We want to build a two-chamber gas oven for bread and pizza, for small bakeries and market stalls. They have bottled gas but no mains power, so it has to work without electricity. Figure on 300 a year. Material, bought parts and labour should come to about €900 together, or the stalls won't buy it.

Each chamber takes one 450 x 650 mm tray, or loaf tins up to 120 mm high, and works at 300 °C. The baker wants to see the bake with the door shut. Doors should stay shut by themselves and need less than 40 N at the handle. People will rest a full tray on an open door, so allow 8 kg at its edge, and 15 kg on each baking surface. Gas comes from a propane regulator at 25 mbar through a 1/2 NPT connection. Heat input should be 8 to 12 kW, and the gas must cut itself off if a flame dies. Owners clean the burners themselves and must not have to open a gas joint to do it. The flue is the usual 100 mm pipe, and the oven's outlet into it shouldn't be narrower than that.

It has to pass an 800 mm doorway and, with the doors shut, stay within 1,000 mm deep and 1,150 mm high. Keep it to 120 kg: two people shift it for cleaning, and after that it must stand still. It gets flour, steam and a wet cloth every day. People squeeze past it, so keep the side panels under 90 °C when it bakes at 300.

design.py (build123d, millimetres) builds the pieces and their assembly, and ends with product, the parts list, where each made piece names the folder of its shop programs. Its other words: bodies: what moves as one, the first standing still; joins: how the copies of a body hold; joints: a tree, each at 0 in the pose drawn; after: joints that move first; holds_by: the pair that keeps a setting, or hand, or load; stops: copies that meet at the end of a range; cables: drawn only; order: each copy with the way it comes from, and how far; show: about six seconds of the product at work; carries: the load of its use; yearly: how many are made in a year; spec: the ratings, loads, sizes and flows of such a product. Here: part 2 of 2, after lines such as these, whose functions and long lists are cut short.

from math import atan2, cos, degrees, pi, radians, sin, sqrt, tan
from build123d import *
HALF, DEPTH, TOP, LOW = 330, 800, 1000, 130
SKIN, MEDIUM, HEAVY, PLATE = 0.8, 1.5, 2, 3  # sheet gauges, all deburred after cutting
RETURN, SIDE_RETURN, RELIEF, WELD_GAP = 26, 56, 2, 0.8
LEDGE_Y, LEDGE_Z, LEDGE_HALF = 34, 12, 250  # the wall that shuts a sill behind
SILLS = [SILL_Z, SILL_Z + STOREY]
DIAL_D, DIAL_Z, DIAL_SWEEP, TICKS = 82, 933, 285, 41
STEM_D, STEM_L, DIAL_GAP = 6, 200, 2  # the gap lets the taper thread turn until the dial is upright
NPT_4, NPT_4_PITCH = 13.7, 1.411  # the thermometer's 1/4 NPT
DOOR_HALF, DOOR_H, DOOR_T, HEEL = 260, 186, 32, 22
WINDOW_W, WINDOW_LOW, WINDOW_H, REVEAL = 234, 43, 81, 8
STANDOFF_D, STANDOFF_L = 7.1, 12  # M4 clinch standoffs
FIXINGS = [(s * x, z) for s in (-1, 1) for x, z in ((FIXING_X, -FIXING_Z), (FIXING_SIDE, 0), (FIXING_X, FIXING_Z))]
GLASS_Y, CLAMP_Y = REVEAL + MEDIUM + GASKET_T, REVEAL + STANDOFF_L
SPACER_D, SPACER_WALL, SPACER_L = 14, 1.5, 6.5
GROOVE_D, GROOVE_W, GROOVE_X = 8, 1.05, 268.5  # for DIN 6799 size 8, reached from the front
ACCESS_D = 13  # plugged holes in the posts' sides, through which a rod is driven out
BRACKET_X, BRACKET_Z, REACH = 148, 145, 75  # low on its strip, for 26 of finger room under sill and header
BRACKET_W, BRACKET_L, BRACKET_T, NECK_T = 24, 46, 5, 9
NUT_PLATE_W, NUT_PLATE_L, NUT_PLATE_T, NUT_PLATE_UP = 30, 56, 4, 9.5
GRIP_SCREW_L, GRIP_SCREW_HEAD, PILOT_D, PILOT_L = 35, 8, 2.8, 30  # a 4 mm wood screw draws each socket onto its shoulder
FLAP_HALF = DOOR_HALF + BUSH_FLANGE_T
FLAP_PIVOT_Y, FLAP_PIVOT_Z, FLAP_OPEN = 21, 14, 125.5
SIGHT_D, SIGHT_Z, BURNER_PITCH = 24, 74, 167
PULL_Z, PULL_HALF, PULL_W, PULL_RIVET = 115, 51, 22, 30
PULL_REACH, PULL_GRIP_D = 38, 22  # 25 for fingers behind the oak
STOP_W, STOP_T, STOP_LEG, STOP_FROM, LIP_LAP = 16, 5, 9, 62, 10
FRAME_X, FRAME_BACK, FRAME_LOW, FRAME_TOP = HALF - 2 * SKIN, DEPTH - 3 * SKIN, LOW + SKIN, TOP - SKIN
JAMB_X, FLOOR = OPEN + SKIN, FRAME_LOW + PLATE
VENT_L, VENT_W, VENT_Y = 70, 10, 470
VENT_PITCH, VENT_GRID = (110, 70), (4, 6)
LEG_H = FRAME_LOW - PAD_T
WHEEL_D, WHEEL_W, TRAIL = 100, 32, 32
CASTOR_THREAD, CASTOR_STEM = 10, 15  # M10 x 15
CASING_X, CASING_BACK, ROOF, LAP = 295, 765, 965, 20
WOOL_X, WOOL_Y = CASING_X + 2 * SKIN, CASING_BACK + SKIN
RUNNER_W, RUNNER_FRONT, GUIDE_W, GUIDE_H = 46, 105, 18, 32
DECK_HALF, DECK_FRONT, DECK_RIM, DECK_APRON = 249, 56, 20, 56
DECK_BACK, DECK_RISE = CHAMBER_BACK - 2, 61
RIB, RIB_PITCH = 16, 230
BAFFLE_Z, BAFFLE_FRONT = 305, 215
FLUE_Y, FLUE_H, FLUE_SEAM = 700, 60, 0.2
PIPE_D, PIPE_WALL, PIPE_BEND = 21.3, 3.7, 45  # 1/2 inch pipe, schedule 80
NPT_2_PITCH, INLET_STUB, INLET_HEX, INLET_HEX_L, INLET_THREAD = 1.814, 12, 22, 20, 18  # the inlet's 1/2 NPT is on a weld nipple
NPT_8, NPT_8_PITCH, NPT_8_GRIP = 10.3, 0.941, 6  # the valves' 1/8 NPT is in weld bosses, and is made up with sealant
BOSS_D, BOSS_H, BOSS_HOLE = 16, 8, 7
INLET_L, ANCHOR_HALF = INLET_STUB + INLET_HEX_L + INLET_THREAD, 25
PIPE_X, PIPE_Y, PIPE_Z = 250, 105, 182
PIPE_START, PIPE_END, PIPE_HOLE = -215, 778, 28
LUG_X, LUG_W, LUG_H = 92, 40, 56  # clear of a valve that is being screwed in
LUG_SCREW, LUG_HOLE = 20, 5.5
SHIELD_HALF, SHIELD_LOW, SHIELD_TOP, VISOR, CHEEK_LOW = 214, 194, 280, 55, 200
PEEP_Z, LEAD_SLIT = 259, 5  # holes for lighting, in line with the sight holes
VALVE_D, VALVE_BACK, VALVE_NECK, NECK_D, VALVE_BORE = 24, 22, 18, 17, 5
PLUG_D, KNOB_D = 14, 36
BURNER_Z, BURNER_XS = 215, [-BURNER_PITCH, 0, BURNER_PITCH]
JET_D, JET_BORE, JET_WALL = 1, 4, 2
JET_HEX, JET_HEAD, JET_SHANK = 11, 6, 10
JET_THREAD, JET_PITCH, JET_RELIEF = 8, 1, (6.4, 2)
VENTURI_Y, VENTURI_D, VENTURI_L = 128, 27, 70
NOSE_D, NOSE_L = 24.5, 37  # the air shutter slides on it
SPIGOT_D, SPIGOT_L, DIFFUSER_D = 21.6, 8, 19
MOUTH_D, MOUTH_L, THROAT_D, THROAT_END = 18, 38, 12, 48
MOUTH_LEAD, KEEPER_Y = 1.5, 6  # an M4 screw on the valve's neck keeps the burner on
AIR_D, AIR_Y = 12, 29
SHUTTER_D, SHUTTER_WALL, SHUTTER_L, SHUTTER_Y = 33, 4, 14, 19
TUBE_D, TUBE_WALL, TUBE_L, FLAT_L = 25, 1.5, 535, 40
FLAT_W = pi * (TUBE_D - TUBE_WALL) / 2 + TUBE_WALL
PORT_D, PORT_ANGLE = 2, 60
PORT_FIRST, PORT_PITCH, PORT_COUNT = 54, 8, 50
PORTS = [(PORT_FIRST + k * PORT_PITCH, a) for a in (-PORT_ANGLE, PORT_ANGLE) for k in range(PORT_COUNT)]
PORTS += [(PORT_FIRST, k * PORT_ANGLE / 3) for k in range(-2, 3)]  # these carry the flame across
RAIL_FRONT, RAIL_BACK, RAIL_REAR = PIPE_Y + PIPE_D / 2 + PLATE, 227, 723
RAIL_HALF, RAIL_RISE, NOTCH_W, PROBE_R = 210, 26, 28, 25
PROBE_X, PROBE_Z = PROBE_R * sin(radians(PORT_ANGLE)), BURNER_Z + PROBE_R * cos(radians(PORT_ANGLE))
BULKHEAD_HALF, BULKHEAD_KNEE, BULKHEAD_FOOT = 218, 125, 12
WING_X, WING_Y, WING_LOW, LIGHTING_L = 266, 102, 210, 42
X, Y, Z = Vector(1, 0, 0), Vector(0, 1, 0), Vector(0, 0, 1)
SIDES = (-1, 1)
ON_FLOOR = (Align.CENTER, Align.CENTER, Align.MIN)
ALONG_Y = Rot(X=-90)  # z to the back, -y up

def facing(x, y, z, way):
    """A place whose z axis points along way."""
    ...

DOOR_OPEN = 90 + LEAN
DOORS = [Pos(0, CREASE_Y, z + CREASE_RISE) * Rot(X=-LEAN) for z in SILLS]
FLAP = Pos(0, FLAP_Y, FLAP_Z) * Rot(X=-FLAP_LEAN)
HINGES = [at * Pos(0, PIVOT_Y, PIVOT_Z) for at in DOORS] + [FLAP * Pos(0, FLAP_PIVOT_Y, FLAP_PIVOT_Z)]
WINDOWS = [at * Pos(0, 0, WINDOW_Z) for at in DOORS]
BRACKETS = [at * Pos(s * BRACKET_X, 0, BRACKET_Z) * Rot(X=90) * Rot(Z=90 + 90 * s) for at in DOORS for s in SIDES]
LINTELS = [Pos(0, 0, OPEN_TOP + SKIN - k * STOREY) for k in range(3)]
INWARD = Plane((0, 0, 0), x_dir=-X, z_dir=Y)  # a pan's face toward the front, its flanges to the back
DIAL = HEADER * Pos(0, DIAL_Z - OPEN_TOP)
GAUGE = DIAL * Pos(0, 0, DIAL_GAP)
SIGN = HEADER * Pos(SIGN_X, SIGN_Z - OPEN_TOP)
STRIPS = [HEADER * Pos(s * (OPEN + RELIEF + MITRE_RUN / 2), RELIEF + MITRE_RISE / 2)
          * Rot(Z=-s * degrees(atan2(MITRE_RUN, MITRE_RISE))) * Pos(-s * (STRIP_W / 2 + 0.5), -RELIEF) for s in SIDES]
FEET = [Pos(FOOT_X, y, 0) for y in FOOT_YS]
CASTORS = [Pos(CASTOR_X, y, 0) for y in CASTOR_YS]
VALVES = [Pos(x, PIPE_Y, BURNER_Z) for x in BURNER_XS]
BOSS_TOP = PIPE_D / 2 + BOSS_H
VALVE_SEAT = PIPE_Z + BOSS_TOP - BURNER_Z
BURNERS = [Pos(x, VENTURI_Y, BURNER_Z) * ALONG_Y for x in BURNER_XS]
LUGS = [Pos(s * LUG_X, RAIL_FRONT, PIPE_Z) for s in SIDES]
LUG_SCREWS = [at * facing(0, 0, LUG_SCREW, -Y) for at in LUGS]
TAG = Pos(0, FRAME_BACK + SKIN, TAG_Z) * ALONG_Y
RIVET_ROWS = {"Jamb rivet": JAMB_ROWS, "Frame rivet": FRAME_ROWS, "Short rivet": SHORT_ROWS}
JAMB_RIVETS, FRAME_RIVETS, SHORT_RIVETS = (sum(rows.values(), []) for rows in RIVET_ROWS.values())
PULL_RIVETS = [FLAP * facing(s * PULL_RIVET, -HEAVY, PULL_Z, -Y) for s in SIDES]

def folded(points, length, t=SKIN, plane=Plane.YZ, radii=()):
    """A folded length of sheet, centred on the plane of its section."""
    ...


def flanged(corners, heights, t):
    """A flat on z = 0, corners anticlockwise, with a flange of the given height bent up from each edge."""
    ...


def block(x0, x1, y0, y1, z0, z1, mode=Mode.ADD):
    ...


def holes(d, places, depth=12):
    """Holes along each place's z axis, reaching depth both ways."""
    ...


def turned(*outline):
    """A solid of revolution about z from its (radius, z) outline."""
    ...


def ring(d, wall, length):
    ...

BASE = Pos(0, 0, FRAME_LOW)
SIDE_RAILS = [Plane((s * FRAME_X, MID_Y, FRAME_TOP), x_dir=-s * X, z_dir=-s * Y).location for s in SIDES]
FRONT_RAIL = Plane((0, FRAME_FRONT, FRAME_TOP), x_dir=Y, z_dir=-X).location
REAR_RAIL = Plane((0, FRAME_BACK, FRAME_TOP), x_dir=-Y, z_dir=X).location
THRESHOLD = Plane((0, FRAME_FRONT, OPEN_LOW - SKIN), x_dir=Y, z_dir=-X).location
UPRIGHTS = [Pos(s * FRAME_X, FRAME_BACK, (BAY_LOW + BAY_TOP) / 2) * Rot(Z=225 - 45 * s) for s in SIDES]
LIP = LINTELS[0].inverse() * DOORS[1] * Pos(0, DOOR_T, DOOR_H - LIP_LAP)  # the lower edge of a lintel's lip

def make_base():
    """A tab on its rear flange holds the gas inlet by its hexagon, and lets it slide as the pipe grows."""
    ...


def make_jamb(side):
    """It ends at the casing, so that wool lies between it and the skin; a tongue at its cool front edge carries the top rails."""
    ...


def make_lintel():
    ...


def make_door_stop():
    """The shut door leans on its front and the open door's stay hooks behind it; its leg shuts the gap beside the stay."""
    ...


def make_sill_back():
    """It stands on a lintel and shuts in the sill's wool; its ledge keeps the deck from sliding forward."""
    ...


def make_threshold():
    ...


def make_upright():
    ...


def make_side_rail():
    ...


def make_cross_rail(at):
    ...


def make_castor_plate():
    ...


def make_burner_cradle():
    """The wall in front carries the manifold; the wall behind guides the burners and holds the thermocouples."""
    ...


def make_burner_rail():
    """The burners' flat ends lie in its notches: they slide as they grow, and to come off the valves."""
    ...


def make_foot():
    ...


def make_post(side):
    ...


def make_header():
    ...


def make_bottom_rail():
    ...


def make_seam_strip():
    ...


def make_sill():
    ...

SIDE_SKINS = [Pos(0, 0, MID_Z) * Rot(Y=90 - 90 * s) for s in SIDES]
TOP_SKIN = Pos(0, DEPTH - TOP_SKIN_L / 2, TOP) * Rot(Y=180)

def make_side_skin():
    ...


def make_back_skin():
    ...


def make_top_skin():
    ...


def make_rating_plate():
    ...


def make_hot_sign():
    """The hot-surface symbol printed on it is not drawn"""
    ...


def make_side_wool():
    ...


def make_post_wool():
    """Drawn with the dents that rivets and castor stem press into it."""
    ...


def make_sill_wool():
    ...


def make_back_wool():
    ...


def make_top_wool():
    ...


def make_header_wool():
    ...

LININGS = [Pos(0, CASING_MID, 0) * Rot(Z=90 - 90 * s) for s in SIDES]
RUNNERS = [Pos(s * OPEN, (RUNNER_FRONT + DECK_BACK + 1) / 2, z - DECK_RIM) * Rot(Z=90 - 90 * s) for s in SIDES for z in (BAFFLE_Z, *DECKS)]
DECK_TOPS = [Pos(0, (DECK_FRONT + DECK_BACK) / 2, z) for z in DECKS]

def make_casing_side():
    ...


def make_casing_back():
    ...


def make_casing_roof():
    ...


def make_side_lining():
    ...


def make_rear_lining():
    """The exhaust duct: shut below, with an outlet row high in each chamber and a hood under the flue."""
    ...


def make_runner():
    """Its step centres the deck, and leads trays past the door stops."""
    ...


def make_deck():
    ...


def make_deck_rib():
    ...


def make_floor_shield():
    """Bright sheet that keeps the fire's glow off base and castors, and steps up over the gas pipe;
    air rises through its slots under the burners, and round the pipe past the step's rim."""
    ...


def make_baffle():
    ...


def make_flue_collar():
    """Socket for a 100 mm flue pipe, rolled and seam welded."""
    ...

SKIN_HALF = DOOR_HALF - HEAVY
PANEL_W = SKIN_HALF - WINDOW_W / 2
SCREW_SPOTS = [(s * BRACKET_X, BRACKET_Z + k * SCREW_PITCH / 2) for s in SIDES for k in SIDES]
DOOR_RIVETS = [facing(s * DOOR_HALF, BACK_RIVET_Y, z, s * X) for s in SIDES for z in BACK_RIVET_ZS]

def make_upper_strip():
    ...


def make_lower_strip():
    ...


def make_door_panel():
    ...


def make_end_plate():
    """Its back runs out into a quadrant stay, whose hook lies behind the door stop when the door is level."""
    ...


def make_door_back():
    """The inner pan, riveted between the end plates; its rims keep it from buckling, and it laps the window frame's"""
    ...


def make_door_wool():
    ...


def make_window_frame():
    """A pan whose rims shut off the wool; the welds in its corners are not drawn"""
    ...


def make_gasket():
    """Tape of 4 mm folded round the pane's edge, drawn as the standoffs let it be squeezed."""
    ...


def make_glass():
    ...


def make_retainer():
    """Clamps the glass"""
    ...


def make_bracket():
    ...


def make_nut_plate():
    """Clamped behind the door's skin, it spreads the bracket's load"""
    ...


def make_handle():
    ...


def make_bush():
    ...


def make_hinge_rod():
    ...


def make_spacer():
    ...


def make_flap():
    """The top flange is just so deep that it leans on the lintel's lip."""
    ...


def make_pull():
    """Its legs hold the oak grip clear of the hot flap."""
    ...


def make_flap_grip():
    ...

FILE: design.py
# Gas train

def make_manifold():
    with BuildPart() as p:
        with BuildLine():
            FilletPolyline((PIPE_START, 0), (PIPE_X, 0), (PIPE_X, PIPE_END - PIPE_Y), radius=PIPE_BEND)
        with BuildSketch(Plane.YZ.offset(PIPE_START)):
            Circle(PIPE_D / 2)
            Circle(PIPE_D / 2 - PIPE_WALL, mode=Mode.SUBTRACT)
        sweep()
        holes(BOSS_HOLE, [(x, 0, PIPE_D / 2) for x in BURNER_XS], PIPE_D / 2)
    return p.part


def make_lug():
    with BuildPart() as p:
        with BuildSketch(Plane.XZ):
            with Locations((0, LUG_SCREW)):
                RectangleRounded(LUG_W, LUG_H, 3)
                Circle(LUG_HOLE / 2, mode=Mode.SUBTRACT)
        extrude(amount=PLATE)
    return p.part


def make_heat_shield():
    """A bright hood round valves and knobs, which lifts off its slackened screws; slits pass the thermocouples' leads."""
    x, y, high = SHIELD_HALF - 2 * SKIN, RAIL_FRONT - PLATE, SHIELD_TOP - 2 * SKIN
    corners = [(-x, SHIELD_LOW), (x, SHIELD_LOW), (x, CHEEK_LOW), (x, high), (-x, high), (-x, CHEEK_LOW)]
    with BuildPart() as p:
        add(Plane.XZ.offset(-y) * flanged(corners, (0, 0, VISOR, VISOR, VISOR, 0), SKIN))
        with BuildSketch(Plane.XZ.offset(-y)):
            with Locations(*[(x, SHIELD_LOW) for x in BURNER_XS]):
                SlotCenterToCenter(2 * (BURNER_Z - SHIELD_LOW), VALVE_D + 2, rotation=90)
                Rectangle(LEAD_SLIT, 2 * (PEEP_Z - SHIELD_LOW))
            with Locations(*[(x, PEEP_Z) for x in BURNER_XS]):
                RectangleRounded(SIGHT_D, SIGHT_D - 2, 8)
            with Locations(*[(s * LUG_X, SHIELD_LOW) for s in SIDES]):
                SlotCenterToCenter(2 * (PIPE_Z + LUG_SCREW - SHIELD_LOW), 4.5, rotation=90)
        extrude(amount=SKIN, mode=Mode.SUBTRACT)
    return p.part


def make_bulkhead():
    """The firebox's front wall slopes from under the lintel's lip to the cradle, and keeps the fire off valves and knobs.
    It lies on the baffle's runners, with its wings before their ends; the burners are lit and watched through its notches."""
    top, low = BAFFLE_Z - DECK_RIM + GUIDE_H, BURNER_Z + RAIL_RISE
    knee, heel = Vector(0, BULKHEAD_KNEE, top), Vector(0, RAIL_BACK - BULKHEAD_FOOT, low)
    with BuildPart() as p:
        add(folded([(WING_Y, WING_LOW), (WING_Y, top), (BULKHEAD_KNEE - RELIEF, top)], 2 * WING_X))
        block(-BULKHEAD_HALF - RELIEF, BULKHEAD_HALF + RELIEF, 0, WING_Y + RELIEF, WING_LOW, top + SKIN, Mode.SUBTRACT)
        add(folded([(LIP.position.Y, top), (knee.Y, top), (heel.Y, low), (RAIL_BACK + BULKHEAD_FOOT, low)], 2 * BULKHEAD_HALF))
        with BuildSketch(Plane(heel, x_dir=X, z_dir=X.cross(heel - knee))):
            with Locations(*[(x, 0) for x in BURNER_XS]):
                SlotOverall(2 * LIGHTING_L, NOTCH_W, rotation=90)
        extrude(amount=2 * BULKHEAD_FOOT, both=True, mode=Mode.SUBTRACT)
    return p.part


def make_jet():
    groove, width = JET_RELIEF
    r, point = JET_THREAD / 2, JET_BORE / 2 / tan(radians(59))
    with BuildPart() as p:
        with BuildSketch():
            RegularPolygon(JET_HEX / 2, 6, major_radius=False)
        extrude(amount=JET_HEAD)
        add(turned((0, -JET_SHANK), (r - 0.7, -JET_SHANK), (r, 0.7 - JET_SHANK), (r, -width), (groove / 2, -width), (groove / 2, 0), (0, 0)))
        add(turned((0, -JET_SHANK), (JET_BORE / 2, -JET_SHANK), (JET_BORE / 2, JET_HEAD - JET_WALL - point), (0, JET_HEAD - JET_WALL)), mode=Mode.SUBTRACT)
        Hole(JET_D / 2)
    return p.part


def make_venturi():
    end, cone = VENTURI_L + SPIGOT_L, (MOUTH_D - THROAT_D) / 2 / tan(radians(59))
    with BuildPart() as p:
        add(turned((MOUTH_D / 2, MOUTH_LEAD), (MOUTH_D / 2 + MOUTH_LEAD, 0), (NOSE_D / 2, 0), (NOSE_D / 2, NOSE_L), (VENTURI_D / 2, NOSE_L), (VENTURI_D / 2, VENTURI_L),
                   (SPIGOT_D / 2, VENTURI_L), (SPIGOT_D / 2, end), (DIFFUSER_D / 2, end), (THROAT_D / 2, THROAT_END),
                   (THROAT_D / 2, MOUTH_L + cone), (MOUTH_D / 2, MOUTH_L)))
        holes(AIR_D, [facing(0, 0, AIR_Y, X)], VENTURI_D)
        holes(4, [facing(0, -NOSE_D / 2, KEEPER_Y, Y)])  # M4
    return p.part


def make_shutter():
    with BuildPart() as p:
        add(ring(SHUTTER_D, SHUTTER_WALL, SHUTTER_L))
        holes(4, [facing(0, -SHUTTER_D / 2, 0, Y)])  # M4
    return p.part


def make_burner_tube():
    """The far end is pressed flat and its edge welded tight; that weld is not drawn"""
    flat, round_end = TUBE_L - FLAT_L, TUBE_L - FLAT_L - 1.2 * TUBE_D
    with BuildPart() as p:
        Cylinder(TUBE_D / 2, round_end, align=ON_FLOOR)
        with BuildSketch(Plane.XY.offset(round_end)):
            Circle(TUBE_D / 2)
        with BuildSketch(Plane.XY.offset(flat)):
            SlotOverall(FLAT_W, 2 * TUBE_WALL)
        loft()
        extrude(p.faces().sort_by(Axis.Z)[-1], FLAT_L)
        Cylinder(TUBE_D / 2 - TUBE_WALL, round_end, align=ON_FLOOR, mode=Mode.SUBTRACT)
        with BuildSketch(Plane.XY.offset(round_end)):
            Circle(TUBE_D / 2 - TUBE_WALL)
        with BuildSketch(Plane.XY.offset(flat)):
            SlotOverall(FLAT_W - 2 * TUBE_WALL, 0.1)
        loft(mode=Mode.SUBTRACT)
        holes(PORT_D, [Rot(Z=a) * facing(0, -TUBE_D / 2, z, Y) for z, a in PORTS], 2 * TUBE_WALL)
    return p.part


# Bought parts

def rod(d, z0, z1, at=Pos(), mode=Mode.ADD):
    with Locations(at * Pos(0, 0, z0)):
        Cylinder(d / 2, z1 - z0, align=ON_FLOOR, mode=mode)


def make_nut(d, flats, height):
    with BuildPart() as p:
        with BuildSketch():
            RegularPolygon(flats / 2, 6, major_radius=False)
            Circle(d / 2, mode=Mode.SUBTRACT)
        extrude(amount=height)
    return p.part


def make_screw():
    with BuildPart() as p:
        add(turned((0, -10), (2, -10), (2, 0), (3.8, 0), (3.8, 0.4), (3.1, 1.4), (1.8, 2.2), (0, 2.2)))
        with BuildSketch(Plane.XY.offset(2.2)):
            RegularPolygon(2.5 / 2, 6, major_radius=False)
        extrude(amount=-1.3, mode=Mode.SUBTRACT)
    return p.part


def make_wood_screw():
    r = GRIP_SCREW_HEAD / 2
    with BuildPart() as p:
        add(turned((0, -GRIP_SCREW_L), (0.15, -GRIP_SCREW_L), (2, 4.8 - GRIP_SCREW_L), (2, 2 - r), (r, 0), (0, 0)))
        for turn in (0, 90):
            Box(4, 0.9, 3, rotation=(0, 0, turn), mode=Mode.SUBTRACT)
    return p.part


def make_rivet(grip):
    return turned((0, -grip - 2.5), (2, -grip - 2.5), (3, -grip - 1.2), (3, -grip), (2, -grip), (2, 0), (4, 0), (3.4, 0.8), (1.2, 1.3), (1.2, 0.5), (0, 0.5))


def make_clinch_nut():
    return turned((2, -0.9), (2.7, -0.9), (2.7, 0), (3.95, 0), (3.95, 2), (2, 2))


def make_standoff():
    return turned((2, 0), (STANDOFF_D / 2, 0), (STANDOFF_D / 2, STANDOFF_L), (2, STANDOFF_L))


def make_clip():
    with BuildPart() as p:
        with BuildSketch():
            Circle(8)
            Circle(GROOVE_D / 2, mode=Mode.SUBTRACT)
            Rectangle(6.5, 8, align=(Align.CENTER, Align.MIN), mode=Mode.SUBTRACT)
        extrude(amount=1)
    return p.part


def make_hole_plug():
    r = ACCESS_D / 2
    with BuildPart() as p:
        add(turned((0, 0.3), (r - 0.3, 0.3), (r - 0.3, -SKIN), (r, -3.5), (r - 0.9, -7), (r - 0.6, -7), (r + 0.3, -3.5), (r, -SKIN),
                   (r, 0), (r + 1.5, 0), (r + 1.2, 0.6), (0, 0.6)))
        with PolarLocations(r, 8):
            Box(4, 2, 7, align=(Align.CENTER, Align.CENTER, Align.MAX), mode=Mode.SUBTRACT)
    return p.part


def make_pipe_cap():
    r = PIPE_D / 2
    with BuildPart() as p:
        rod(PIPE_D, -25, 0)
        fillet(p.edges().sort_by(Axis.Z)[0], r - PIPE_WALL)
        rod(PIPE_D - 2 * PIPE_WALL, -18, 0, mode=Mode.SUBTRACT)
    return p.part

def make_inlet_nipple():
    with BuildPart() as p:
        rod(PIPE_D, 0, INLET_L)
        add(Pos(0, 0, INLET_STUB) * make_nut(PIPE_D - PIPE_WALL, INLET_HEX, INLET_HEX_L))
        Hole(PIPE_D / 2 - PIPE_WALL)
    return p.part


def make_valve_boss():
    with BuildPart() as p:
        rod(BOSS_D, 0, BOSS_TOP)
        Hole(NPT_8 / 2)
        rod(PIPE_D, -BOSS_D, BOSS_D, Rot(Y=90), Mode.SUBTRACT)
    return p.part

def make_valve():
    """Gas cock with flame-failure magnet: 1/8 NPT inlet below, M8 x 1 jet seat in the neck."""
    tip, neck = VALVE_SEAT - NPT_8_GRIP, VALVE_BACK + VALVE_NECK
    with BuildPart() as p:
        rod(VALVE_D, -20, VALVE_BACK, ALONG_Y)
        rod(NECK_D, VALVE_BACK, neck, ALONG_Y)
        rod(15, VALVE_SEAT + 2, 30)
        rod(NPT_8, tip, VALVE_SEAT + 2)
        rod(PLUG_D, -18, 10, ALONG_Y, Mode.SUBTRACT)
        rod(8.1, -20, -18, ALONG_Y, Mode.SUBTRACT)  # a cap round the spindle keeps the plug in
        rod(VALVE_BORE, 10, neck, ALONG_Y, Mode.SUBTRACT)
        rod(JET_THREAD, neck - JET_SHANK - 2, neck, ALONG_Y, Mode.SUBTRACT)
        rod(VALVE_BORE, tip, 0, mode=Mode.SUBTRACT)
    return p.part


def make_knob():
    """Knob and plug, shut: a quarter turn anticlockwise brings the plug's side hole to the inlet."""
    with BuildPart() as p:
        rod(PLUG_D - 0.06, -18, 10, ALONG_Y)
        rod(8, -30, -18, ALONG_Y)
        rod(KNOB_D, -38, -30, ALONG_Y)
        block(-KNOB_D / 2 + 1, KNOB_D / 2 - 1, -52, -38, -4, 4)
        rod(VALVE_BORE, -3, 10, ALONG_Y, Mode.SUBTRACT)
        rod(VALVE_BORE, 0, PLUG_D, Rot(Y=-90), Mode.SUBTRACT)
    return p.part


def make_thermocouple():
    with BuildPart() as p:
        add(Pos(0, 0, -5) * make_nut(8, 12, 5))
        rod(8, -12, 12)
        rod(5, 12, 34)
    return p.part


def make_dial_case():
    r = DIAL_D / 2
    return turned((0, -STEM_L), (STEM_D / 2, -STEM_L), (STEM_D / 2, -12), (NPT_4 / 2, -12), (NPT_4 / 2, 0), (r - 1, 0), (r, 1), (r, 10),
                  (r - 1.5, 13), (r - 4.5, 14), (r - 4.5, 12), (r - 3, 12), (r - 3, 10), (r - 4, 10), (r - 4, 5), (1, 5), (1, 2), (0, 2))


def make_dial_face():
    with BuildPart() as p:
        rod(DIAL_D - 8, 5, 6)
        Hole(1.5)
        with BuildSketch(Plane.XY.offset(6)):
            for count, length, width in ((TICKS, 5, 1), ((TICKS + 4) // 5, 9, 1.4)):
                with PolarLocations(32 - length / 2, count, 90 - DIAL_SWEEP / 2, DIAL_SWEEP, endpoint=True):
                    Rectangle(length, width)
        extrude(amount=-0.4, taper=45, mode=Mode.SUBTRACT)
    return p.part


def make_pointer():
    with BuildPart() as p:
        with BuildSketch(Plane.XY.offset(7)):
            Polygon((-15, -1.8), (33, -0.3), (33, 0.3), (-15, 1.8), align=None)
            Circle(3)
        extrude(amount=0.8)
        rod(1.9, 2, 7)
    return p.part


def make_lens():
    with BuildPart() as p:
        rod(DIAL_D - 6.4, 10, 11.7)
    return p.part


AXLE = Pos(0, TRAIL, WHEEL_D / 2) * Rot(Y=90)
FORK_TOP, FORK_HALF = LEG_H - 8, WHEEL_W / 2 + 2


def make_castor_stem():
    return turned((0, FORK_TOP - 6), (6, FORK_TOP - 6), (6, FORK_TOP), (17, FORK_TOP), (19, FORK_TOP + 2), (19, LEG_H),
                  (CASTOR_THREAD / 2, LEG_H), (CASTOR_THREAD / 2, LEG_H + CASTOR_STEM), (0, LEG_H + CASTOR_STEM))


def make_castor_fork():
    with BuildPart() as p:
        with BuildSketch(Plane.YZ) as s:
            Polygon((-22, FORK_TOP), (-22, 85), (TRAIL - 8, 36), (TRAIL + 16, 42), (TRAIL + 16, 85), (24, FORK_TOP), align=None)
            fillet(s.vertices(), 8)
        extrude(amount=FORK_HALF + PLATE, both=True)
        block(-FORK_HALF, FORK_HALF, -WHEEL_D, WHEEL_D, 0, WHEEL_D + 3, Mode.SUBTRACT)
        rod(12.1, FORK_TOP - 6, FORK_TOP, mode=Mode.SUBTRACT)
        rod(8, -FORK_HALF, FORK_HALF, AXLE)
        for s in SIDES:
            rod(13, -2, 2, AXLE * Pos(0, 0, s * (FORK_HALF + PLATE + 2)))
    return p.part


def make_castor_wheel():
    with BuildPart() as p:
        add(ring(WHEEL_D, (WHEEL_D - 8.2) / 2, WHEEL_W))
        fillet(p.edges().filter_by(GeomType.CIRCLE).group_by(Edge.radius)[-1], 10)
    return p.part


def make_castor_pedal():
    with BuildPart() as p:
        block(-11, 11, -24, -22, 95, FORK_TOP - 8)
        with BuildSketch(Plane((0, -22, 97), x_dir=X, z_dir=(0, -0.3, 1))) as s:
            Rectangle(22, 10, align=(Align.CENTER, Align.MAX))
            with Locations((0, -20)):
                RectangleRounded(34, 24, 5)
        extrude(amount=-2)
        with BuildSketch(s.workplanes[0]):
            with Locations((0, -19)), GridLocations(0, 4.5, 1, 4):
                SlotOverall(24, 2)
        extrude(amount=0.8)
    return p.part


if __name__ == "__main__":
    screw, inward = make_screw(), INWARD.location

    def each(places, piece):
        return [at * piece for at in places]

    def ends(x, hinges=HINGES):
        """Places on the hinge axes, z outward."""
        return [at * Rot(Y=90 * s) * Pos(0, 0, x) for at in hinges for s in SIDES]

    def window(y, spots=((0, 0),)):
        return [at * Pos(x, y, z) * inward for at in WINDOWS for x, z in spots]

    assembly = Compound(children=[
        BASE * make_base(),  # Base-1
        *each([at * Pos(0, 0, LEG_H) * Rot(Z=90) for at in CASTORS], make_castor_plate()),  # Castor plate
        Pos() * make_jamb(-1),  # Left jamb-1
        Pos() * make_jamb(1),  # Right jamb-1
        *each(LINTELS, make_lintel()),  # Lintel
        *each([at * Pos(s * JAMB_X, DOOR_T + STOP_T / 2) * Rot(Z=90 - 90 * s) for at in DOORS for s in SIDES], make_door_stop()),  # Door stop
        *each([at * Pos(0, LEDGE_Y, HEAVY) for at in LINTELS[:0:-1]], make_sill_back()),  # Sill back
        THRESHOLD * make_threshold(),  # Threshold-1
        *each(UPRIGHTS, make_upright()),  # Upright
        *each(SIDE_RAILS, make_side_rail()),  # Side rail
        FRONT_RAIL * make_cross_rail(FRONT_RAIL),  # Front rail-1
        REAR_RAIL * make_cross_rail(REAR_RAIL),  # Rear rail-1
        Pos(0, 0, FLOOR) * make_burner_cradle(),  # Burner cradle-1
        Pos(0, RAIL_REAR, FLOOR) * make_burner_rail(),  # Burner rail-1
        *each(FEET, make_foot()),  # Foot
        *each(CASTORS, make_castor_stem()),  # Castor stem
        *each(CASTORS, make_castor_fork()),  # Castor fork
        *each(CASTORS, make_castor_pedal()),  # Castor pedal
        *each([at * AXLE for at in CASTORS], make_castor_wheel()),  # Castor wheel

        Pos() * make_post(-1),  # Left post-1
        Pos() * make_post(1),  # Right post-1
        Pos() * make_header(),  # Header-1
        Pos() * make_bottom_rail(),  # Bottom rail-1
        *each(STRIPS, make_seam_strip()),  # Seam strip
        *each([Pos(0, 0, z) for z in SILLS], make_sill()),  # Sill
        DIAL * Pos(0, 0, -SKIN - 6) * make_nut(NPT_4, 19, 6),  # Thermometer nut-1
        GAUGE * make_dial_case(),  # Thermometer case-1
        GAUGE * make_dial_face(),  # Thermometer dial-1
        GAUGE * Rot(Z=90 + DIAL_SWEEP / 2) * make_pointer(),  # Thermometer pointer-1
        GAUGE * make_lens(),  # Thermometer lens-1

        *each(SIDE_SKINS, make_side_skin()),  # Side skin
        Pos() * make_back_skin(),  # Back skin-1
        TOP_SKIN * make_top_skin(),  # Top skin-1
        TAG * make_rating_plate(),  # Rating plate-1
        SIGN * make_hot_sign(),  # Hot sign-1
        *each(JAMB_RIVETS, make_rivet(SKIN + HEAVY)),  # Jamb rivet
        *each(FRAME_RIVETS, make_rivet(SKIN + PLATE)),  # Frame rivet
        *each(SHORT_RIVETS, make_rivet(2 * SKIN)),  # Short rivet
        *each([Pos(-FRAME_X, 0, 0), Pos(WOOL_X, 0, 0)], make_side_wool()),  # Side wool
        *each([Pos(s * (FRAME_X + JAMB_X + HEAVY) / 2, 0, 0) for s in SIDES], make_post_wool()),  # Post wool
        *each([Pos(0, 0, z) for z in SILLS], make_sill_wool()),  # Sill wool
        Pos() * make_back_wool(),  # Back wool-1
        Pos() * make_top_wool(),  # Top wool-1
        Pos() * make_header_wool(),  # Header wool-1

        *each([Pos(-CASING_X - SKIN, 0, FLOOR), Pos(CASING_X, 0, FLOOR)], make_casing_side()),  # Casing side
        Pos(0, CASING_BACK, FLOOR) * make_casing_back(),  # Casing back-1
        Pos(0, 0, ROOF) * make_casing_roof(),  # Casing roof-1
        *each(LININGS, make_side_lining()),  # Side lining
        Pos() * make_rear_lining(),  # Rear lining-1
        *each(RUNNERS, make_runner()),  # Runner
        Pos(0, FLUE_Y, ROOF + FLUE_H / 2) * Rot(Z=90) * make_flue_collar(),  # Flue collar-1
        *each([at * Rot(Y=180) for at in DECK_TOPS], make_deck()),  # Deck
        *each([at * Pos(0, s * RIB_PITCH / 2, -MEDIUM) for at in DECK_TOPS for s in SIDES], make_deck_rib()),  # Deck rib
        Pos(0, (BAFFLE_FRONT + DECK_BACK) / 2, BAFFLE_Z) * Rot(Y=180) * make_baffle(),  # Baffle-1
        Pos(0, 0, FLOOR) * make_floor_shield(),  # Floor shield-1

        Pos(0, PIPE_Y, PIPE_Z) * make_manifold(),  # Manifold-1
        facing(PIPE_START, PIPE_Y, PIPE_Z, X) * make_pipe_cap(),  # Pipe cap-1
        Pos(PIPE_X, PIPE_END, PIPE_Z) * ALONG_Y * make_inlet_nipple(),  # Inlet nipple-1
        *each([Pos(x, PIPE_Y, PIPE_Z) for x in BURNER_XS], make_valve_boss()),  # Valve boss
        *each(LUGS, make_lug()),  # Lug
        Pos() * make_heat_shield(),  # Heat shield-1
        Pos() * make_bulkhead(),  # Bulkhead-1
        *each([at * Pos(0, 0, PLATE + SKIN) for at in LUG_SCREWS], screw),  # Lug screw
        *each([at * Rot(X=180) * Pos(0, 0, HEAVY) for at in LUG_SCREWS], make_clinch_nut()),  # Lug nut
        *each(VALVES, make_valve()),  # Valve
        *each(VALVES, make_knob()),  # Knob
        *each([at * ALONG_Y * Pos(0, 0, VALVE_BACK + VALVE_NECK) for at in VALVES], make_jet()),  # Jet
        *each(BURNERS, make_venturi()),  # Venturi
        *each([at * Pos(0, 0, VENTURI_L) for at in BURNERS], make_burner_tube()),  # Burner tube
        *each([at * Pos(0, 0, SHUTTER_Y) for at in BURNERS], make_shutter()),  # Air shutter
        *each([at * facing(0, -NOSE_D / 2 - 10, SHUTTER_Y, -Y) for at in BURNERS], screw),  # Shutter screw
        *each([at * facing(0, -NECK_D / 2 - 10, KEEPER_Y, -Y) for at in BURNERS], screw),  # Burner screw
        *each([Pos(x + PROBE_X, RAIL_BACK - HEAVY, PROBE_Z) * ALONG_Y for x in BURNER_XS], make_thermocouple()),  # Thermocouple
        *each([Pos(x + PROBE_X, RAIL_BACK, PROBE_Z) * ALONG_Y for x in BURNER_XS], make_nut(8, 13, 4)),  # Thermocouple nut

        *each(DOORS, make_upper_strip()),  # Upper strip
        *each(DOORS, make_lower_strip()),  # Lower strip
        *each([at * Rot(Y=90 - 90 * s) * Pos(SKIN_HALF - PANEL_W / 2, 0, 0) * inward for at in WINDOWS for s in SIDES], make_door_panel()),  # Door panel
        *each([at * Pos(s * (DOOR_HALF - HEAVY / 2), 0, 0) for at in DOORS for s in SIDES], make_end_plate()),  # End plate
        *each(DOORS, make_door_back()),  # Door back
        *each([at * spot for at in DOORS for spot in DOOR_RIVETS], make_rivet(HEAVY + MEDIUM)),  # Door rivet
        *each(DOORS, make_door_wool()),  # Door wool
        *each(window(REVEAL), make_window_frame()),  # Window frame
        *each(window(REVEAL, FIXINGS), make_standoff()),  # Standoff
        *each(window(GLASS_Y), make_gasket()),  # Gasket
        *each(window(GLASS_Y), make_glass()),  # Glass
        *each(window(CLAMP_Y), make_retainer()),  # Retainer
        *each(window(CLAMP_Y + HEAVY, FIXINGS), screw),  # Glass screw
        *each(BRACKETS, make_bracket()),  # Handle bracket
        *each([at * facing(0, -REACH, BRACKET_Z, X) for at in DOORS], make_handle()),  # Handle
        *each([at * facing(-BRACKET_W / 2, 0, REACH, -X) for at in BRACKETS], make_wood_screw()),  # Grip screw
        *each([at * Pos(s * BRACKET_X, SKIN, BRACKET_Z + NUT_PLATE_UP) * inward * Rot(Z=90) for at in DOORS for s in SIDES], make_nut_plate()),  # Nut plate
        *each([at * facing(x, -BRACKET_T, z, -Y) for at in DOORS for x, z in SCREW_SPOTS], screw),  # Handle screw
        *each(ends(DOOR_HALF, HINGES[:2]), make_bush()),  # Bush
        *each([at * Rot(Y=90) for at in HINGES], make_hinge_rod()),  # Hinge rod
        *each(ends(FLAP_HALF + SPACER_L / 2), make_spacer()),  # Spacer
        *each(ends(GROOVE_X), make_clip()),  # Clip
        *each(ends(HALF), make_hole_plug()),  # Hole plug
        FLAP * make_flap(),  # Flap-1
        FLAP * Pos(0, 0, PULL_Z) * make_pull(),  # Pull-1
        *each(PULL_RIVETS, make_rivet(HEAVY + MEDIUM)),  # Pull rivet
        FLAP * facing(0, -PULL_REACH, PULL_Z, X) * make_flap_grip(),  # Flap grip-1
        *each([FLAP * facing(s * PULL_HALF, -PULL_REACH, PULL_Z, s * X) for s in SIDES], make_wood_screw()),  # Flap screw
    ])


def names(piece, first=1, count=1):
    return [f"{piece}-{k}" for k in range(first, first + count)]


def made(pieces, material, finish):
    return {n: {"folder": n.lower().replace(" ", "_"), "material": material, "finish": finish} for n in pieces.split(", ")}


def bought(pieces, name, **more):
    return {n: {"bought": name, **more} for n in pieces.split(", ")}


def thread(male, d, pitch, start, end):
    return {"male": male, "d": d, "pitch": pitch, "from": start, "to": end}


def put(copies, *path):
    """A step of assembly: the moves lead from the copies' place outward."""
    copies = copies.split(", ") if isinstance(copies, str) else copies
    return {"put": copies, "path": [list(move) for move in path]} if path else {"put": copies}

def weld(a, others):
    return [[a, b, "weld"] for b in (others.split(", ") if isinstance(others, str) else others)]


def rivets(row, *then):
    piece, rows = next(kind for kind in RIVET_ROWS.items() if row in kind[1])
    first = rows[row][0]
    return put(names(piece, sum(rows.values(), []).index(first) + 1, len(rows[row])), Plane(first).z_dir * (15 if then else 120), *then)


DOOR_PIECES = {"Upper strip": 1, "Lower strip": 1, "Door panel": 2, "End plate": 2, "Door back": 1, "Door rivet": 4, "Door wool": 1, "Window frame": 1, "Standoff": 6, "Gasket": 1,
               "Glass": 1, "Retainer": 1, "Glass screw": 6, "Handle bracket": 2, "Handle": 1, "Grip screw": 2, "Nut plate": 2, "Handle screw": 4, "Bush": 2}
DOOR_COPIES = [{n: names(n, k * count + 1, count) for n, count in DOOR_PIECES.items()} for k in range(2)]
DOOR_NAMES = ["lower door", "upper door"]
BACK, UP = Plane(DOORS[0]).y_dir, Plane(DOORS[0]).z_dir


def door_joins(c):
    upper, lower, frame = (c[n][0] for n in ("Upper strip", "Lower strip", "Window frame"))
    return [*[join for strip in (upper, lower) for join in weld(strip, c["Door panel"] + c["End plate"] + [frame])],  # TIG, from the inside
            *[[n, frame, "press"] for n in c["Standoff"]],
            *[[a, b, "press"] for a, b in zip(c["Bush"], c["End plate"])]]

def door_steps(name, c, pivot):
    """A door goes in half open, so that its stays pass over the sill."""
    frame = [put(c["Window frame"]), put(c["Standoff"], BACK * -30)]
    handle = [put(c["Handle"]), put(c["Handle bracket"][:1], X * -40), put(c["Handle bracket"][1:], X * 40),
              put(c["Grip screw"][:1], X * -40), put(c["Grip screw"][1:], X * 40)]
    steps = [put(c["Upper strip"]), put(c["Door panel"], BACK * -40), put(c["Lower strip"], UP * -60),
             {"group": name + " frame", "steps": frame}, put(f"@{name} frame", BACK * 60),
             put(c["End plate"][:1], X * -20), put(c["End plate"][1:], X * 20), put(c["Bush"][:1], X * -20), put(c["Bush"][1:], X * 20),
             *[put([n], X * (15 * s), BACK * 50) for n, s in zip(c["Nut plate"], SIDES)],
             {"group": name + " handle", "steps": handle}, put(f"@{name} handle", BACK * -30),
             put(c["Handle screw"][::2], BACK * -20, UP * -30, BACK * -80), put(c["Handle screw"][1::2], BACK * -20, UP * 30, BACK * -80),
             put(c["Door wool"], BACK * 60), put(c["Door back"], BACK * 40), put(c["Door rivet"][:2], X * -20), put(c["Door rivet"][2:], X * 20),
             {"group": name + " pane", "steps": [put(c["Glass"]), {"put": c["Gasket"], "in_place": "wound"}]},
             *[put(n, BACK * 50) for n in (f"@{name} pane", c["Retainer"], c["Glass screw"])]]
    return [{"group": name, "steps": steps}, put("@" + name, Y * -200) | {"turn": {"at": pivot.position, "axis": X, "angle": 50}}]


def burner_steps(k):
    steps = [put(f"Burner tube-{k}"), put(f"Venturi-{k}", Y * -30), put(f"Air shutter-{k}", Y * -40), put(f"Shutter screw-{k}", Z * 20)]
    return [{"group": f"burner {k}", "steps": steps}, put(f"@burner {k}", Y * 25, Z * 50, Y * -800), put(f"Burner screw-{k}", Z * 30, Y * -180)]


def deck_steps(k):
    steps = [put(f"Deck-{k}"), put(names("Deck rib", 2 * k - 1, 2), Z * -60)]
    return [{"group": f"deck {k}", "steps": steps}, put(f"@deck {k}", Z * 60, Y * -780)]


def hinge(name, at, axis, moves, on="cabinet", **more):
    return {"name": name, "type": "hinge", "on": on, "moves": moves, "at": at.position, "axis": axis, **more}


STAINLESS, STEEL = "stainless steel 430", "mild steel S235"
A2 = {"material": "stainless steel 304", "finish": "stainless steel"}
FITTING = {"material": STEEL, "finish": "#303133 paint"}
CASTOR = "swivel castor 100 mm with brake, stem M10 x 15, 100 kg"
THERMOMETER = "bimetal dial thermometer 80 mm, 0 to 400 C, 1/4 NPT, stem 200"
VALVE = "gas valve with knob and thermoelectric flame-failure magnet, 1/8 NPT, for 150 C"
THREE = (1, 2, 3)
SUPPORTS = names("Foot", 1, 2) + names("Castor plate", 1, 2)
SHUTTER_RANGE = [KEEPER_Y + 4 / 2 - SHUTTER_Y + SHUTTER_L / 2, NOSE_L - SHUTTER_Y - SHUTTER_L / 2]

product = {
    "name": "Two-chamber gas deck oven",
    "yearly": 300,
    "pieces": {
        **made("Base, Foot, Castor plate, Left jamb, Right jamb, Lintel, Door stop, Sill back, Threshold, Upright, Side rail, Front rail, Rear rail, "
               "Burner cradle, Burner rail, Manifold, Lug", STEEL, "#303133 paint"),
        **made("Left post, Right post, Header, Bottom rail, Seam strip, Sill, Side skin, Back skin, Top skin, Casing side, Casing back, Casing roof, "
               "Side lining, Rear lining, Runner, Flue collar, Deck, Deck rib, Baffle, Floor shield, Upper strip, Lower strip, Door panel, End plate, Door back, "
               "Window frame, Retainer, Flap, Pull, Heat shield, Bulkhead", STAINLESS, "stainless steel"),
        **made("Venturi, Burner tube, Air shutter, Hinge rod, Spacer, Nut plate", "stainless steel 304", "stainless steel"),
        **made("Rating plate", "aluminium 5052-H32", "aluminium"),
        **made("Hot sign", "aluminium 5052-H32", "#f0b800 paint"),
        **made("Handle bracket", "aluminium A356", "aluminium"),
        **made("Handle, Flap grip", "oak", "oak"),
        **made("Bush", "phosphor bronze", "bronze"),
        **made("Jet", "brass C360", "brass"),
        **bought("Jamb rivet, Frame rivet, Door rivet, Pull rivet", "blind rivet 4 x 8, stainless, ISO 15983", set=True, **A2),
        **bought("Short rivet", "blind rivet 4 x 6, stainless, ISO 15983", set=True, **A2),
        **bought("Handle screw, Glass screw, Lug screw, Shutter screw, Burner screw", "ISO7380 M4x10", **A2),  # those of the doors with heat-proof thread lock
        **bought("Grip screw, Flap screw", f"WOOD 4x{GRIP_SCREW_L}", **A2),
        **bought("Thermocouple nut", "ISO4035 M8x1", **A2),
        **bought("Standoff", "STANDOFF M4x12", material="stainless steel 420", finish="stainless steel"),  # the hardened kind, for stainless sheet
        **bought("Lug nut", "CLINCH M4"),
        **bought("Clip", "DIN6799 8"),
        **bought("Hole plug", "spring-finger hole plug 13 mm, stainless", material="stainless spring steel 301", finish="stainless steel", flexible=True),
        **bought("Glass", "glass-ceramic pane 254 x 100 x 5, dark tinted", material="glass", finish="#26292d"),
        **bought("Gasket", "glass-fibre glazing tape 35 x 4", material="glass-fibre felt", finish="black", grams=30),
        **{n: {"bought": "rock wool slab 80 kg/m3, cut to size", "material": "rock wool", "finish": "#b8a56a wool", "grams": grams}
           for n, grams in (("Side wool", 1380), ("Post wool", 300), ("Sill wool", 40), ("Back wool", 1220), ("Top wool", 1050), ("Header wool", 280), ("Door wool", 90))},
        "Castor stem": {"bought": CASTOR, "finish": "zinc steel", "grams": 90, "threads": [thread(True, CASTOR_THREAD, 1.5, [0, 0, LEG_H], [0, 0, LEG_H + CASTOR_STEM])]},
        "Castor fork": {"bought": CASTOR, "finish": "blackened steel", "grams": 250},
        "Castor pedal": {"bought": CASTOR, "finish": "zinc steel"},
        "Castor wheel": {"bought": CASTOR, "finish": "black rubber", "grams": 250},
        "Thermometer case": {"bought": THERMOMETER, "material": "stainless steel 304", "finish": "chrome", "grams": 120, "threads": [thread(True, NPT_4, NPT_4_PITCH, [0, 0, 0], [0, 0, -12])]},
        "Thermometer dial": {"bought": THERMOMETER, "material": "aluminium", "finish": "#d8d8e2 paint", "inside": "black paint", "grams": 10},
        "Thermometer pointer": {"bought": THERMOMETER, "material": "aluminium", "finish": "black paint", "grams": 1},
        "Thermometer lens": {"bought": THERMOMETER, "material": "glass", "finish": "clear", "grams": 22},
        "Thermometer nut": {"bought": "weld nut 1/4 NPT, stainless", "material": "stainless steel 304", "threads": [thread(False, NPT_4, NPT_4_PITCH, [0, 0, 0], [0, 0, 6])]},
        "Valve": {"bought": VALVE, "material": "brass", "finish": "brass", "grams": 170, "threads": [
            thread(True, NPT_8, NPT_8_PITCH, [0, 0, VALVE_SEAT + 2], [0, 0, VALVE_SEAT - NPT_8_GRIP]),
            thread(False, JET_THREAD, JET_PITCH, [0, VALVE_BACK + VALVE_NECK, 0], [0, VALVE_BACK + VALVE_NECK - JET_SHANK - 2, 0])]},
        "Knob": {"bought": VALVE, "material": "bakelite", "finish": "black plastic", "grams": 50},
        "Thermocouple": {"bought": "flame thermocouple M8 x 1 with copper lead 200", "material": "brass", "finish": "brass", "threads": [thread(True, 8, 1, [0, 0, 0], [0, 0, 12])]},
        **bought("Pipe cap", "butt-weld cap for 1/2 inch pipe, schedule 80", **FITTING),
        **bought("Inlet nipple", "butt-weld nipple 1/2 NPT male, hexagon 22", **FITTING, threads=[thread(True, PIPE_D, NPT_2_PITCH, [0, 0, INLET_L - INLET_THREAD], [0, 0, INLET_L])]),
        **bought("Valve boss", "saddle weld boss 1/8 NPT female for 1/2 inch pipe", **FITTING, threads=[thread(False, NPT_8, NPT_8_PITCH, [0, 0, BOSS_TOP], [0, 0, PIPE_D / 2])]),
    },
    "bodies": {
        # Decks, baffle, bulkhead, floor shield, hinge rods and spacers lie in their places with play; here they are fast
        "cabinet": ["Base-1"],
        **{name: [n for row in c.values() for n in row] for name, c in zip(DOOR_NAMES, DOOR_COPIES)},
        "flap": ["Flap-1", "Pull-1", *names("Pull rivet", 1, 2), "Flap grip-1", *names("Flap screw", 1, 2)],
        "pointer": ["Thermometer pointer-1"],
        **{f"knob {k}": [f"Knob-{k}"] for k in THREE},
        **{f"shutter {k}": [f"Air shutter-{k}", f"Shutter screw-{k}"] for k in THREE},
        **{f"fork {k}": [f"Castor fork-{k}", f"Castor pedal-{k}"] for k in (1, 2)},  # the brake's pedal is drawn fast
        **{f"wheel {k}": [f"Castor wheel-{k}"] for k in (1, 2)},
    },
    "joins": [
        # Frame and manifold: MIG, dressed flush where a skin lies, and then painted
        *weld("Base-1", SUPPORTS + names("Upright", 1, 2) + ["Left jamb-1", "Right jamb-1", "Burner cradle-1", "Burner rail-1"]),
        *weld("Left jamb-1", names("Lintel", 1, 3) + ["Threshold-1", "Door stop-1", "Door stop-3", "Front rail-1"]),
        *weld("Right jamb-1", names("Lintel", 1, 3) + ["Threshold-1", "Door stop-2", "Door stop-4", "Front rail-1"]),
        *weld("Side rail-1", "Upright-1, Front rail-1, Rear rail-1"), *weld("Side rail-2", "Upright-2, Front rail-1, Rear rail-1"),
        *weld("Rear rail-1", "Upright-1, Upright-2"), *weld("Sill back-1", "Lintel-3"), *weld("Sill back-2", "Lintel-2"),
        *weld("Manifold-1", ["Lug-1", "Lug-2", "Pipe cap-1", "Inlet nipple-1", *names("Valve boss", 1, 3)]),  # TIG, gas-tight all round, pressure-tested
        *[[n, "Burner cradle-1", "press"] for n in names("Lug nut", 1, 2)],
        # Front and burners: TIG; the front is tacked on the frame as its jig
        *weld("Left post-1", "Header-1, Bottom rail-1, Sill-1, Sill-2"), *weld("Right post-1", "Header-1, Bottom rail-1, Sill-1, Sill-2"),
        *weld("Header-1", "Seam strip-1, Seam strip-2, Thermometer nut-1"),
        *[[f"Venturi-{k}", f"Burner tube-{k}", "weld"] for k in THREE],
        # Oven box: spot welds on the laps, TIG stitches on the butts
        *weld("Side lining-1", names("Runner", 1, 3) + ["Rear lining-1", "Casing side-1"]), *weld("Side lining-2", names("Runner", 4, 3) + ["Rear lining-1", "Casing side-2"]),
        *weld("Casing back-1", "Side lining-1, Side lining-2, Casing side-1, Casing side-2"),
        *weld("Casing roof-1", "Casing side-1, Casing side-2, Casing back-1, Flue collar-1"),
        *weld("Deck-1", names("Deck rib", 1, 2)), *weld("Deck-2", names("Deck rib", 3, 2)),
        ["Floor shield-1", "Base-1", "rests"],
        *[["Bulkhead-1", n, "rests"] for n in ("Runner-1", "Runner-4", "Burner cradle-1")],
        *[[n, post, "snap"] for n, post in zip(names("Hole plug", 1, 6), ["Left post-1", "Right post-1"] * 3)],
        *[[n, f"Runner-{k + side}", "rests"] for k, n in enumerate(("Baffle-1", "Deck-1", "Deck-2"), 1) for side in (0, 3)],
        *[join for c in DOOR_COPIES for join in door_joins(c)],
    ],
    "joints": [
        # Doors and flap have no latch or spring: past centre their weight holds them on either stop
        *[hinge(name, at, X, name, range=[0, DOOR_OPEN], holds_by="hand") for name, at in zip(DOOR_NAMES, HINGES)],
        hinge("flap", HINGES[2], X, "flap", range=[0, FLAP_OPEN], holds_by="hand"),
        hinge("temperature", DIAL, -Plane(DIAL).z_dir, "pointer", range=[0, DIAL_SWEEP], holds_by="load"),
        # A knob is also pushed in to light, until the thermocouple holds the magnet; only its turn is drawn
        *[hinge(f"gas {k}", at, -Y, f"knob {k}", range=[0, 90], holds_by=[f"Valve-{k}", f"Knob-{k}"], after={"flap": FLAP_OPEN}) for k, at in zip(THREE, VALVES)],
        # With its screw slack, a shutter also turns, which changes nothing; only its slide is drawn
        *[{**hinge(f"air {k}", at, Y, f"shutter {k}"), "type": "slide", "range": SHUTTER_RANGE, "holds_by": [f"Shutter screw-{k}", f"Venturi-{k}"],
           "after": {"flap": FLAP_OPEN}} for k, at in zip(THREE, BURNERS)],
        *[hinge(f"swivel {k}", at, Z, f"fork {k}") for k, at in enumerate(CASTORS, 1)],
        *[hinge(f"roll {k}", at * AXLE, X, f"wheel {k}", f"fork {k}") for k, at in enumerate(CASTORS, 1)],
    ],
    "stops": [
        *[{"joint": name, "at": 0, "between": [f"Door back-{k}", f"Door stop-{2 * k}"]} for k, name in enumerate(DOOR_NAMES, 1)],
        *[{"joint": name, "at": DOOR_OPEN, "between": [f"End plate-{2 * k}", f"Door stop-{2 * k}"]} for k, name in enumerate(DOOR_NAMES, 1)],
        {"joint": "flap", "at": 0, "between": ["Flap-1", "Lintel-3"]},
        {"joint": "flap", "at": FLAP_OPEN, "between": ["Flap-1", "Bottom rail-1"]},
        *[{"joint": f"air {k}", "at": at, "between": [f"Air shutter-{k}", stop]} for k in THREE for at, stop in zip(SHUTTER_RANGE, (f"Burner screw-{k}", f"Venturi-{k}"))],
    ],
    # Coaxial thermocouple leads, whose sheath is the return; their slack and union nuts are not drawn
    "cables": [{"d": 2, "finish": "copper", "through": [["cabinet", [x + PROBE_X, RAIL_BACK - HEAVY - 12, PROBE_Z], [0, -1, 0]],
                                                        ["cabinet", [x, VENTURI_Y, PEEP_Z], [0, -1, 0]],
                                                        ["cabinet", [x, PIPE_Y, BURNER_Z + 30], [0, 0, -1]]]} for x in BURNER_XS],
    "order": [
        put("Base-1"), put(SUPPORTS, Z * -30),
        {"group": "cradle", "steps": [put("Burner cradle-1"), put("Lug nut-1, Lug nut-2", Y * 15, Z * 60)]}, put("@cradle", Z * 150),
        put("Burner rail-1, Left jamb-1, Right jamb-1, Upright-1, Upright-2", Z * 900),
        put(names("Lintel", 1, 3) + ["Threshold-1"], Y * -120), put(names("Door stop", 1, 4) + names("Sill back", 1, 2), Y * -120),
        put("Side rail-1, Side rail-2", Z * 50), put("Front rail-1, Rear rail-1", Z * 50),
        *[put([f"Castor {n}-{k}" for n in ("stem", "fork", "pedal", "wheel")], Z * -140) for k in (1, 2)],
        put("Back wool-1", Y * -35, Z * 900), put("Floor shield-1", Z * 900),
        put(names("Thermocouple", 1, 3), Y * -60, Z * 50, Y * -200), put(names("Thermocouple nut", 1, 3), Y * 40, Z * 800),
        {"group": "oven box", "steps": [
            put("Rear lining-1"),
            *[step for k, s in enumerate(SIDES) for step in (
                {"group": f"lining {k + 1}", "steps": [put(f"Side lining-{k + 1}"), put(names("Runner", 3 * k + 1, 3), X * (-50 * s))]},
                put(f"@lining {k + 1}", Y * -680))],
            put("Casing back-1", Y * 40), put("Casing side-1, Casing side-2", Y * -680), put("Casing roof-1", Z * 100), put("Flue collar-1", Z * 20)]},
        put("@oven box", Z * 900), rivets("linings"),
        {"group": "gas train", "steps": [
            put("Manifold-1"), put("Lug-1, Lug-2", Z * 60), put("Pipe cap-1", X * -30), put("Inlet nipple-1", Y * 30), put(names("Valve boss", 1, 3), Z * 30),
            *[put(f"Valve-{k}, Knob-{k}", Z * 40) for k in THREE], put(names("Jet", 1, 3), Y * 30, Z * 40)]},
        put("@gas train", Y * -840), *[step for k in THREE for step in burner_steps(k)],
        put("Baffle-1", Z * 2, Y * -780), put("Bulkhead-1", Z * 1, Y * -260),
        put("Heat shield-1", Z * 35, Y * -130), put("Lug screw-1, Lug screw-2", Y * -130),
        put("Post wool-1", X * -70), put("Post wool-2", X * 70), put("Sill wool-1, Sill wool-2", Y * -60),
        {"group": "front", "steps": [
            put("Header-1"), put("Thermometer nut-1", Y * 40), put("Seam strip-1, Seam strip-2", Y * -20), put("Left post-1", X * -80), put("Right post-1", X * 80),
            put("Bottom rail-1", Z * -60), put("Sill-1, Sill-2", Y * -80)]},
        put("@front", Y * -80), *[rivets(row, Y * -40) for row in ("left post", "right post", "header", "sills", "threshold")],
        put("Header wool-1", Z * 150), put("Top wool-1", Z * 80), put("Side wool-1", X * -50), put("Side wool-2", X * 50),
        put("Back skin-1", Y * 50), rivets("back"),
        put("Side skin-1", Y * 20, X * -40), rivets("left"), rivets("left lap"),
        put("Side skin-2", Y * 20, X * 40), rivets("right"), rivets("right lap"), put("Top skin-1", Z * 60), rivets("top"),
        put("Rating plate-1", Y * 20), rivets("tag"),
        put("Hot sign-1", Plane(SIGN).z_dir * 20), rivets("sign"),
        *deck_steps(1), *deck_steps(2),
        *[step for door in zip(DOOR_NAMES, DOOR_COPIES, HINGES) for step in door_steps(*door)],
        {"group": "flap", "steps": [put("Flap-1"), put("Pull-1", Y * -40), put(names("Pull rivet", 1, 2), Plane(FLAP).y_dir * -40),
                                    put("Flap grip-1", Plane(FLAP).y_dir * -40), put("Flap screw-1", X * -40), put("Flap screw-2", X * 40)]},
        put("@flap", Y * -130), put(names("Spacer", 1, 6), Y * -60), put(names("Hinge rod", 1, 3), X * 640),
        *[put(names("Clip", 2 * k + 1, 2), Plane(at).y_dir * -15, Y * -60) for k, at in enumerate(HINGES)],
        put(names("Hole plug", 1, 6)[::2], X * -20), put(names("Hole plug", 1, 6)[1::2], X * 20),
        put([f"Thermometer {n}-1" for n in ("case", "dial", "pointer", "lens")], Plane(DIAL).z_dir * (STEM_L + 30)),
    ],
    "show": [
        {"move": {"flap": FLAP_OPEN}, "seconds": 0.8},
        {"move": {f"gas {k}": 90 for k in THREE}, "seconds": 0.7},
        {"move": {"flap": 0}, "seconds": 0.7},
        {"move": {"temperature": 200}, "seconds": 1},
        {"move": {"upper door": DOOR_OPEN}, "seconds": 1},
        {"move": {"upper door": 0, "lower door": DOOR_OPEN}, "seconds": 1.2},
        {"move": {"lower door": 0}, "seconds": 0.8},
    ],
    "carries": [{"on": [n], "newtons": 200} for n in names("Deck", 1, 2)],
    "spec": {
        "size": [660, 885, 1025],  # over handles, rear castor and flue collar
        "mates": [["Inlet nipple-1", "1/2 NPT"]],
        # Estimated working temperatures
        "hot": {n: 450 for n in names("Burner tube", 1, 3) + ["Baffle-1"]} | {"Deck-1": 300, "Deck-2": 300, "Burner rail-1": 250, "Burner cradle-1": 150},
        "flows": [
            # From where the pipe enters the casing to the ports of the farthest of three like burners
            {"of": "propane gas", "bar": 0.025, "in": [PIPE_X, CASING_BACK, PIPE_Z], "out": [BURNER_XS[0], VENTURI_Y + VENTURI_L + PORT_FIRST, BURNER_Z],
             "open": {"gas 1": 90}, "shut": {"gas 1": 0}, "bore": JET_D},
            {"of": "air", "in": [VENT_PITCH[0] / 2, VENT_Y + VENT_PITCH[1] / 2, FLOOR - 1], "out": [0, FLUE_Y, TOP], "bore": 8},
        ],
        "loads": [{"joint": name, "newtons": 100} for name in DOOR_NAMES],
    },
}
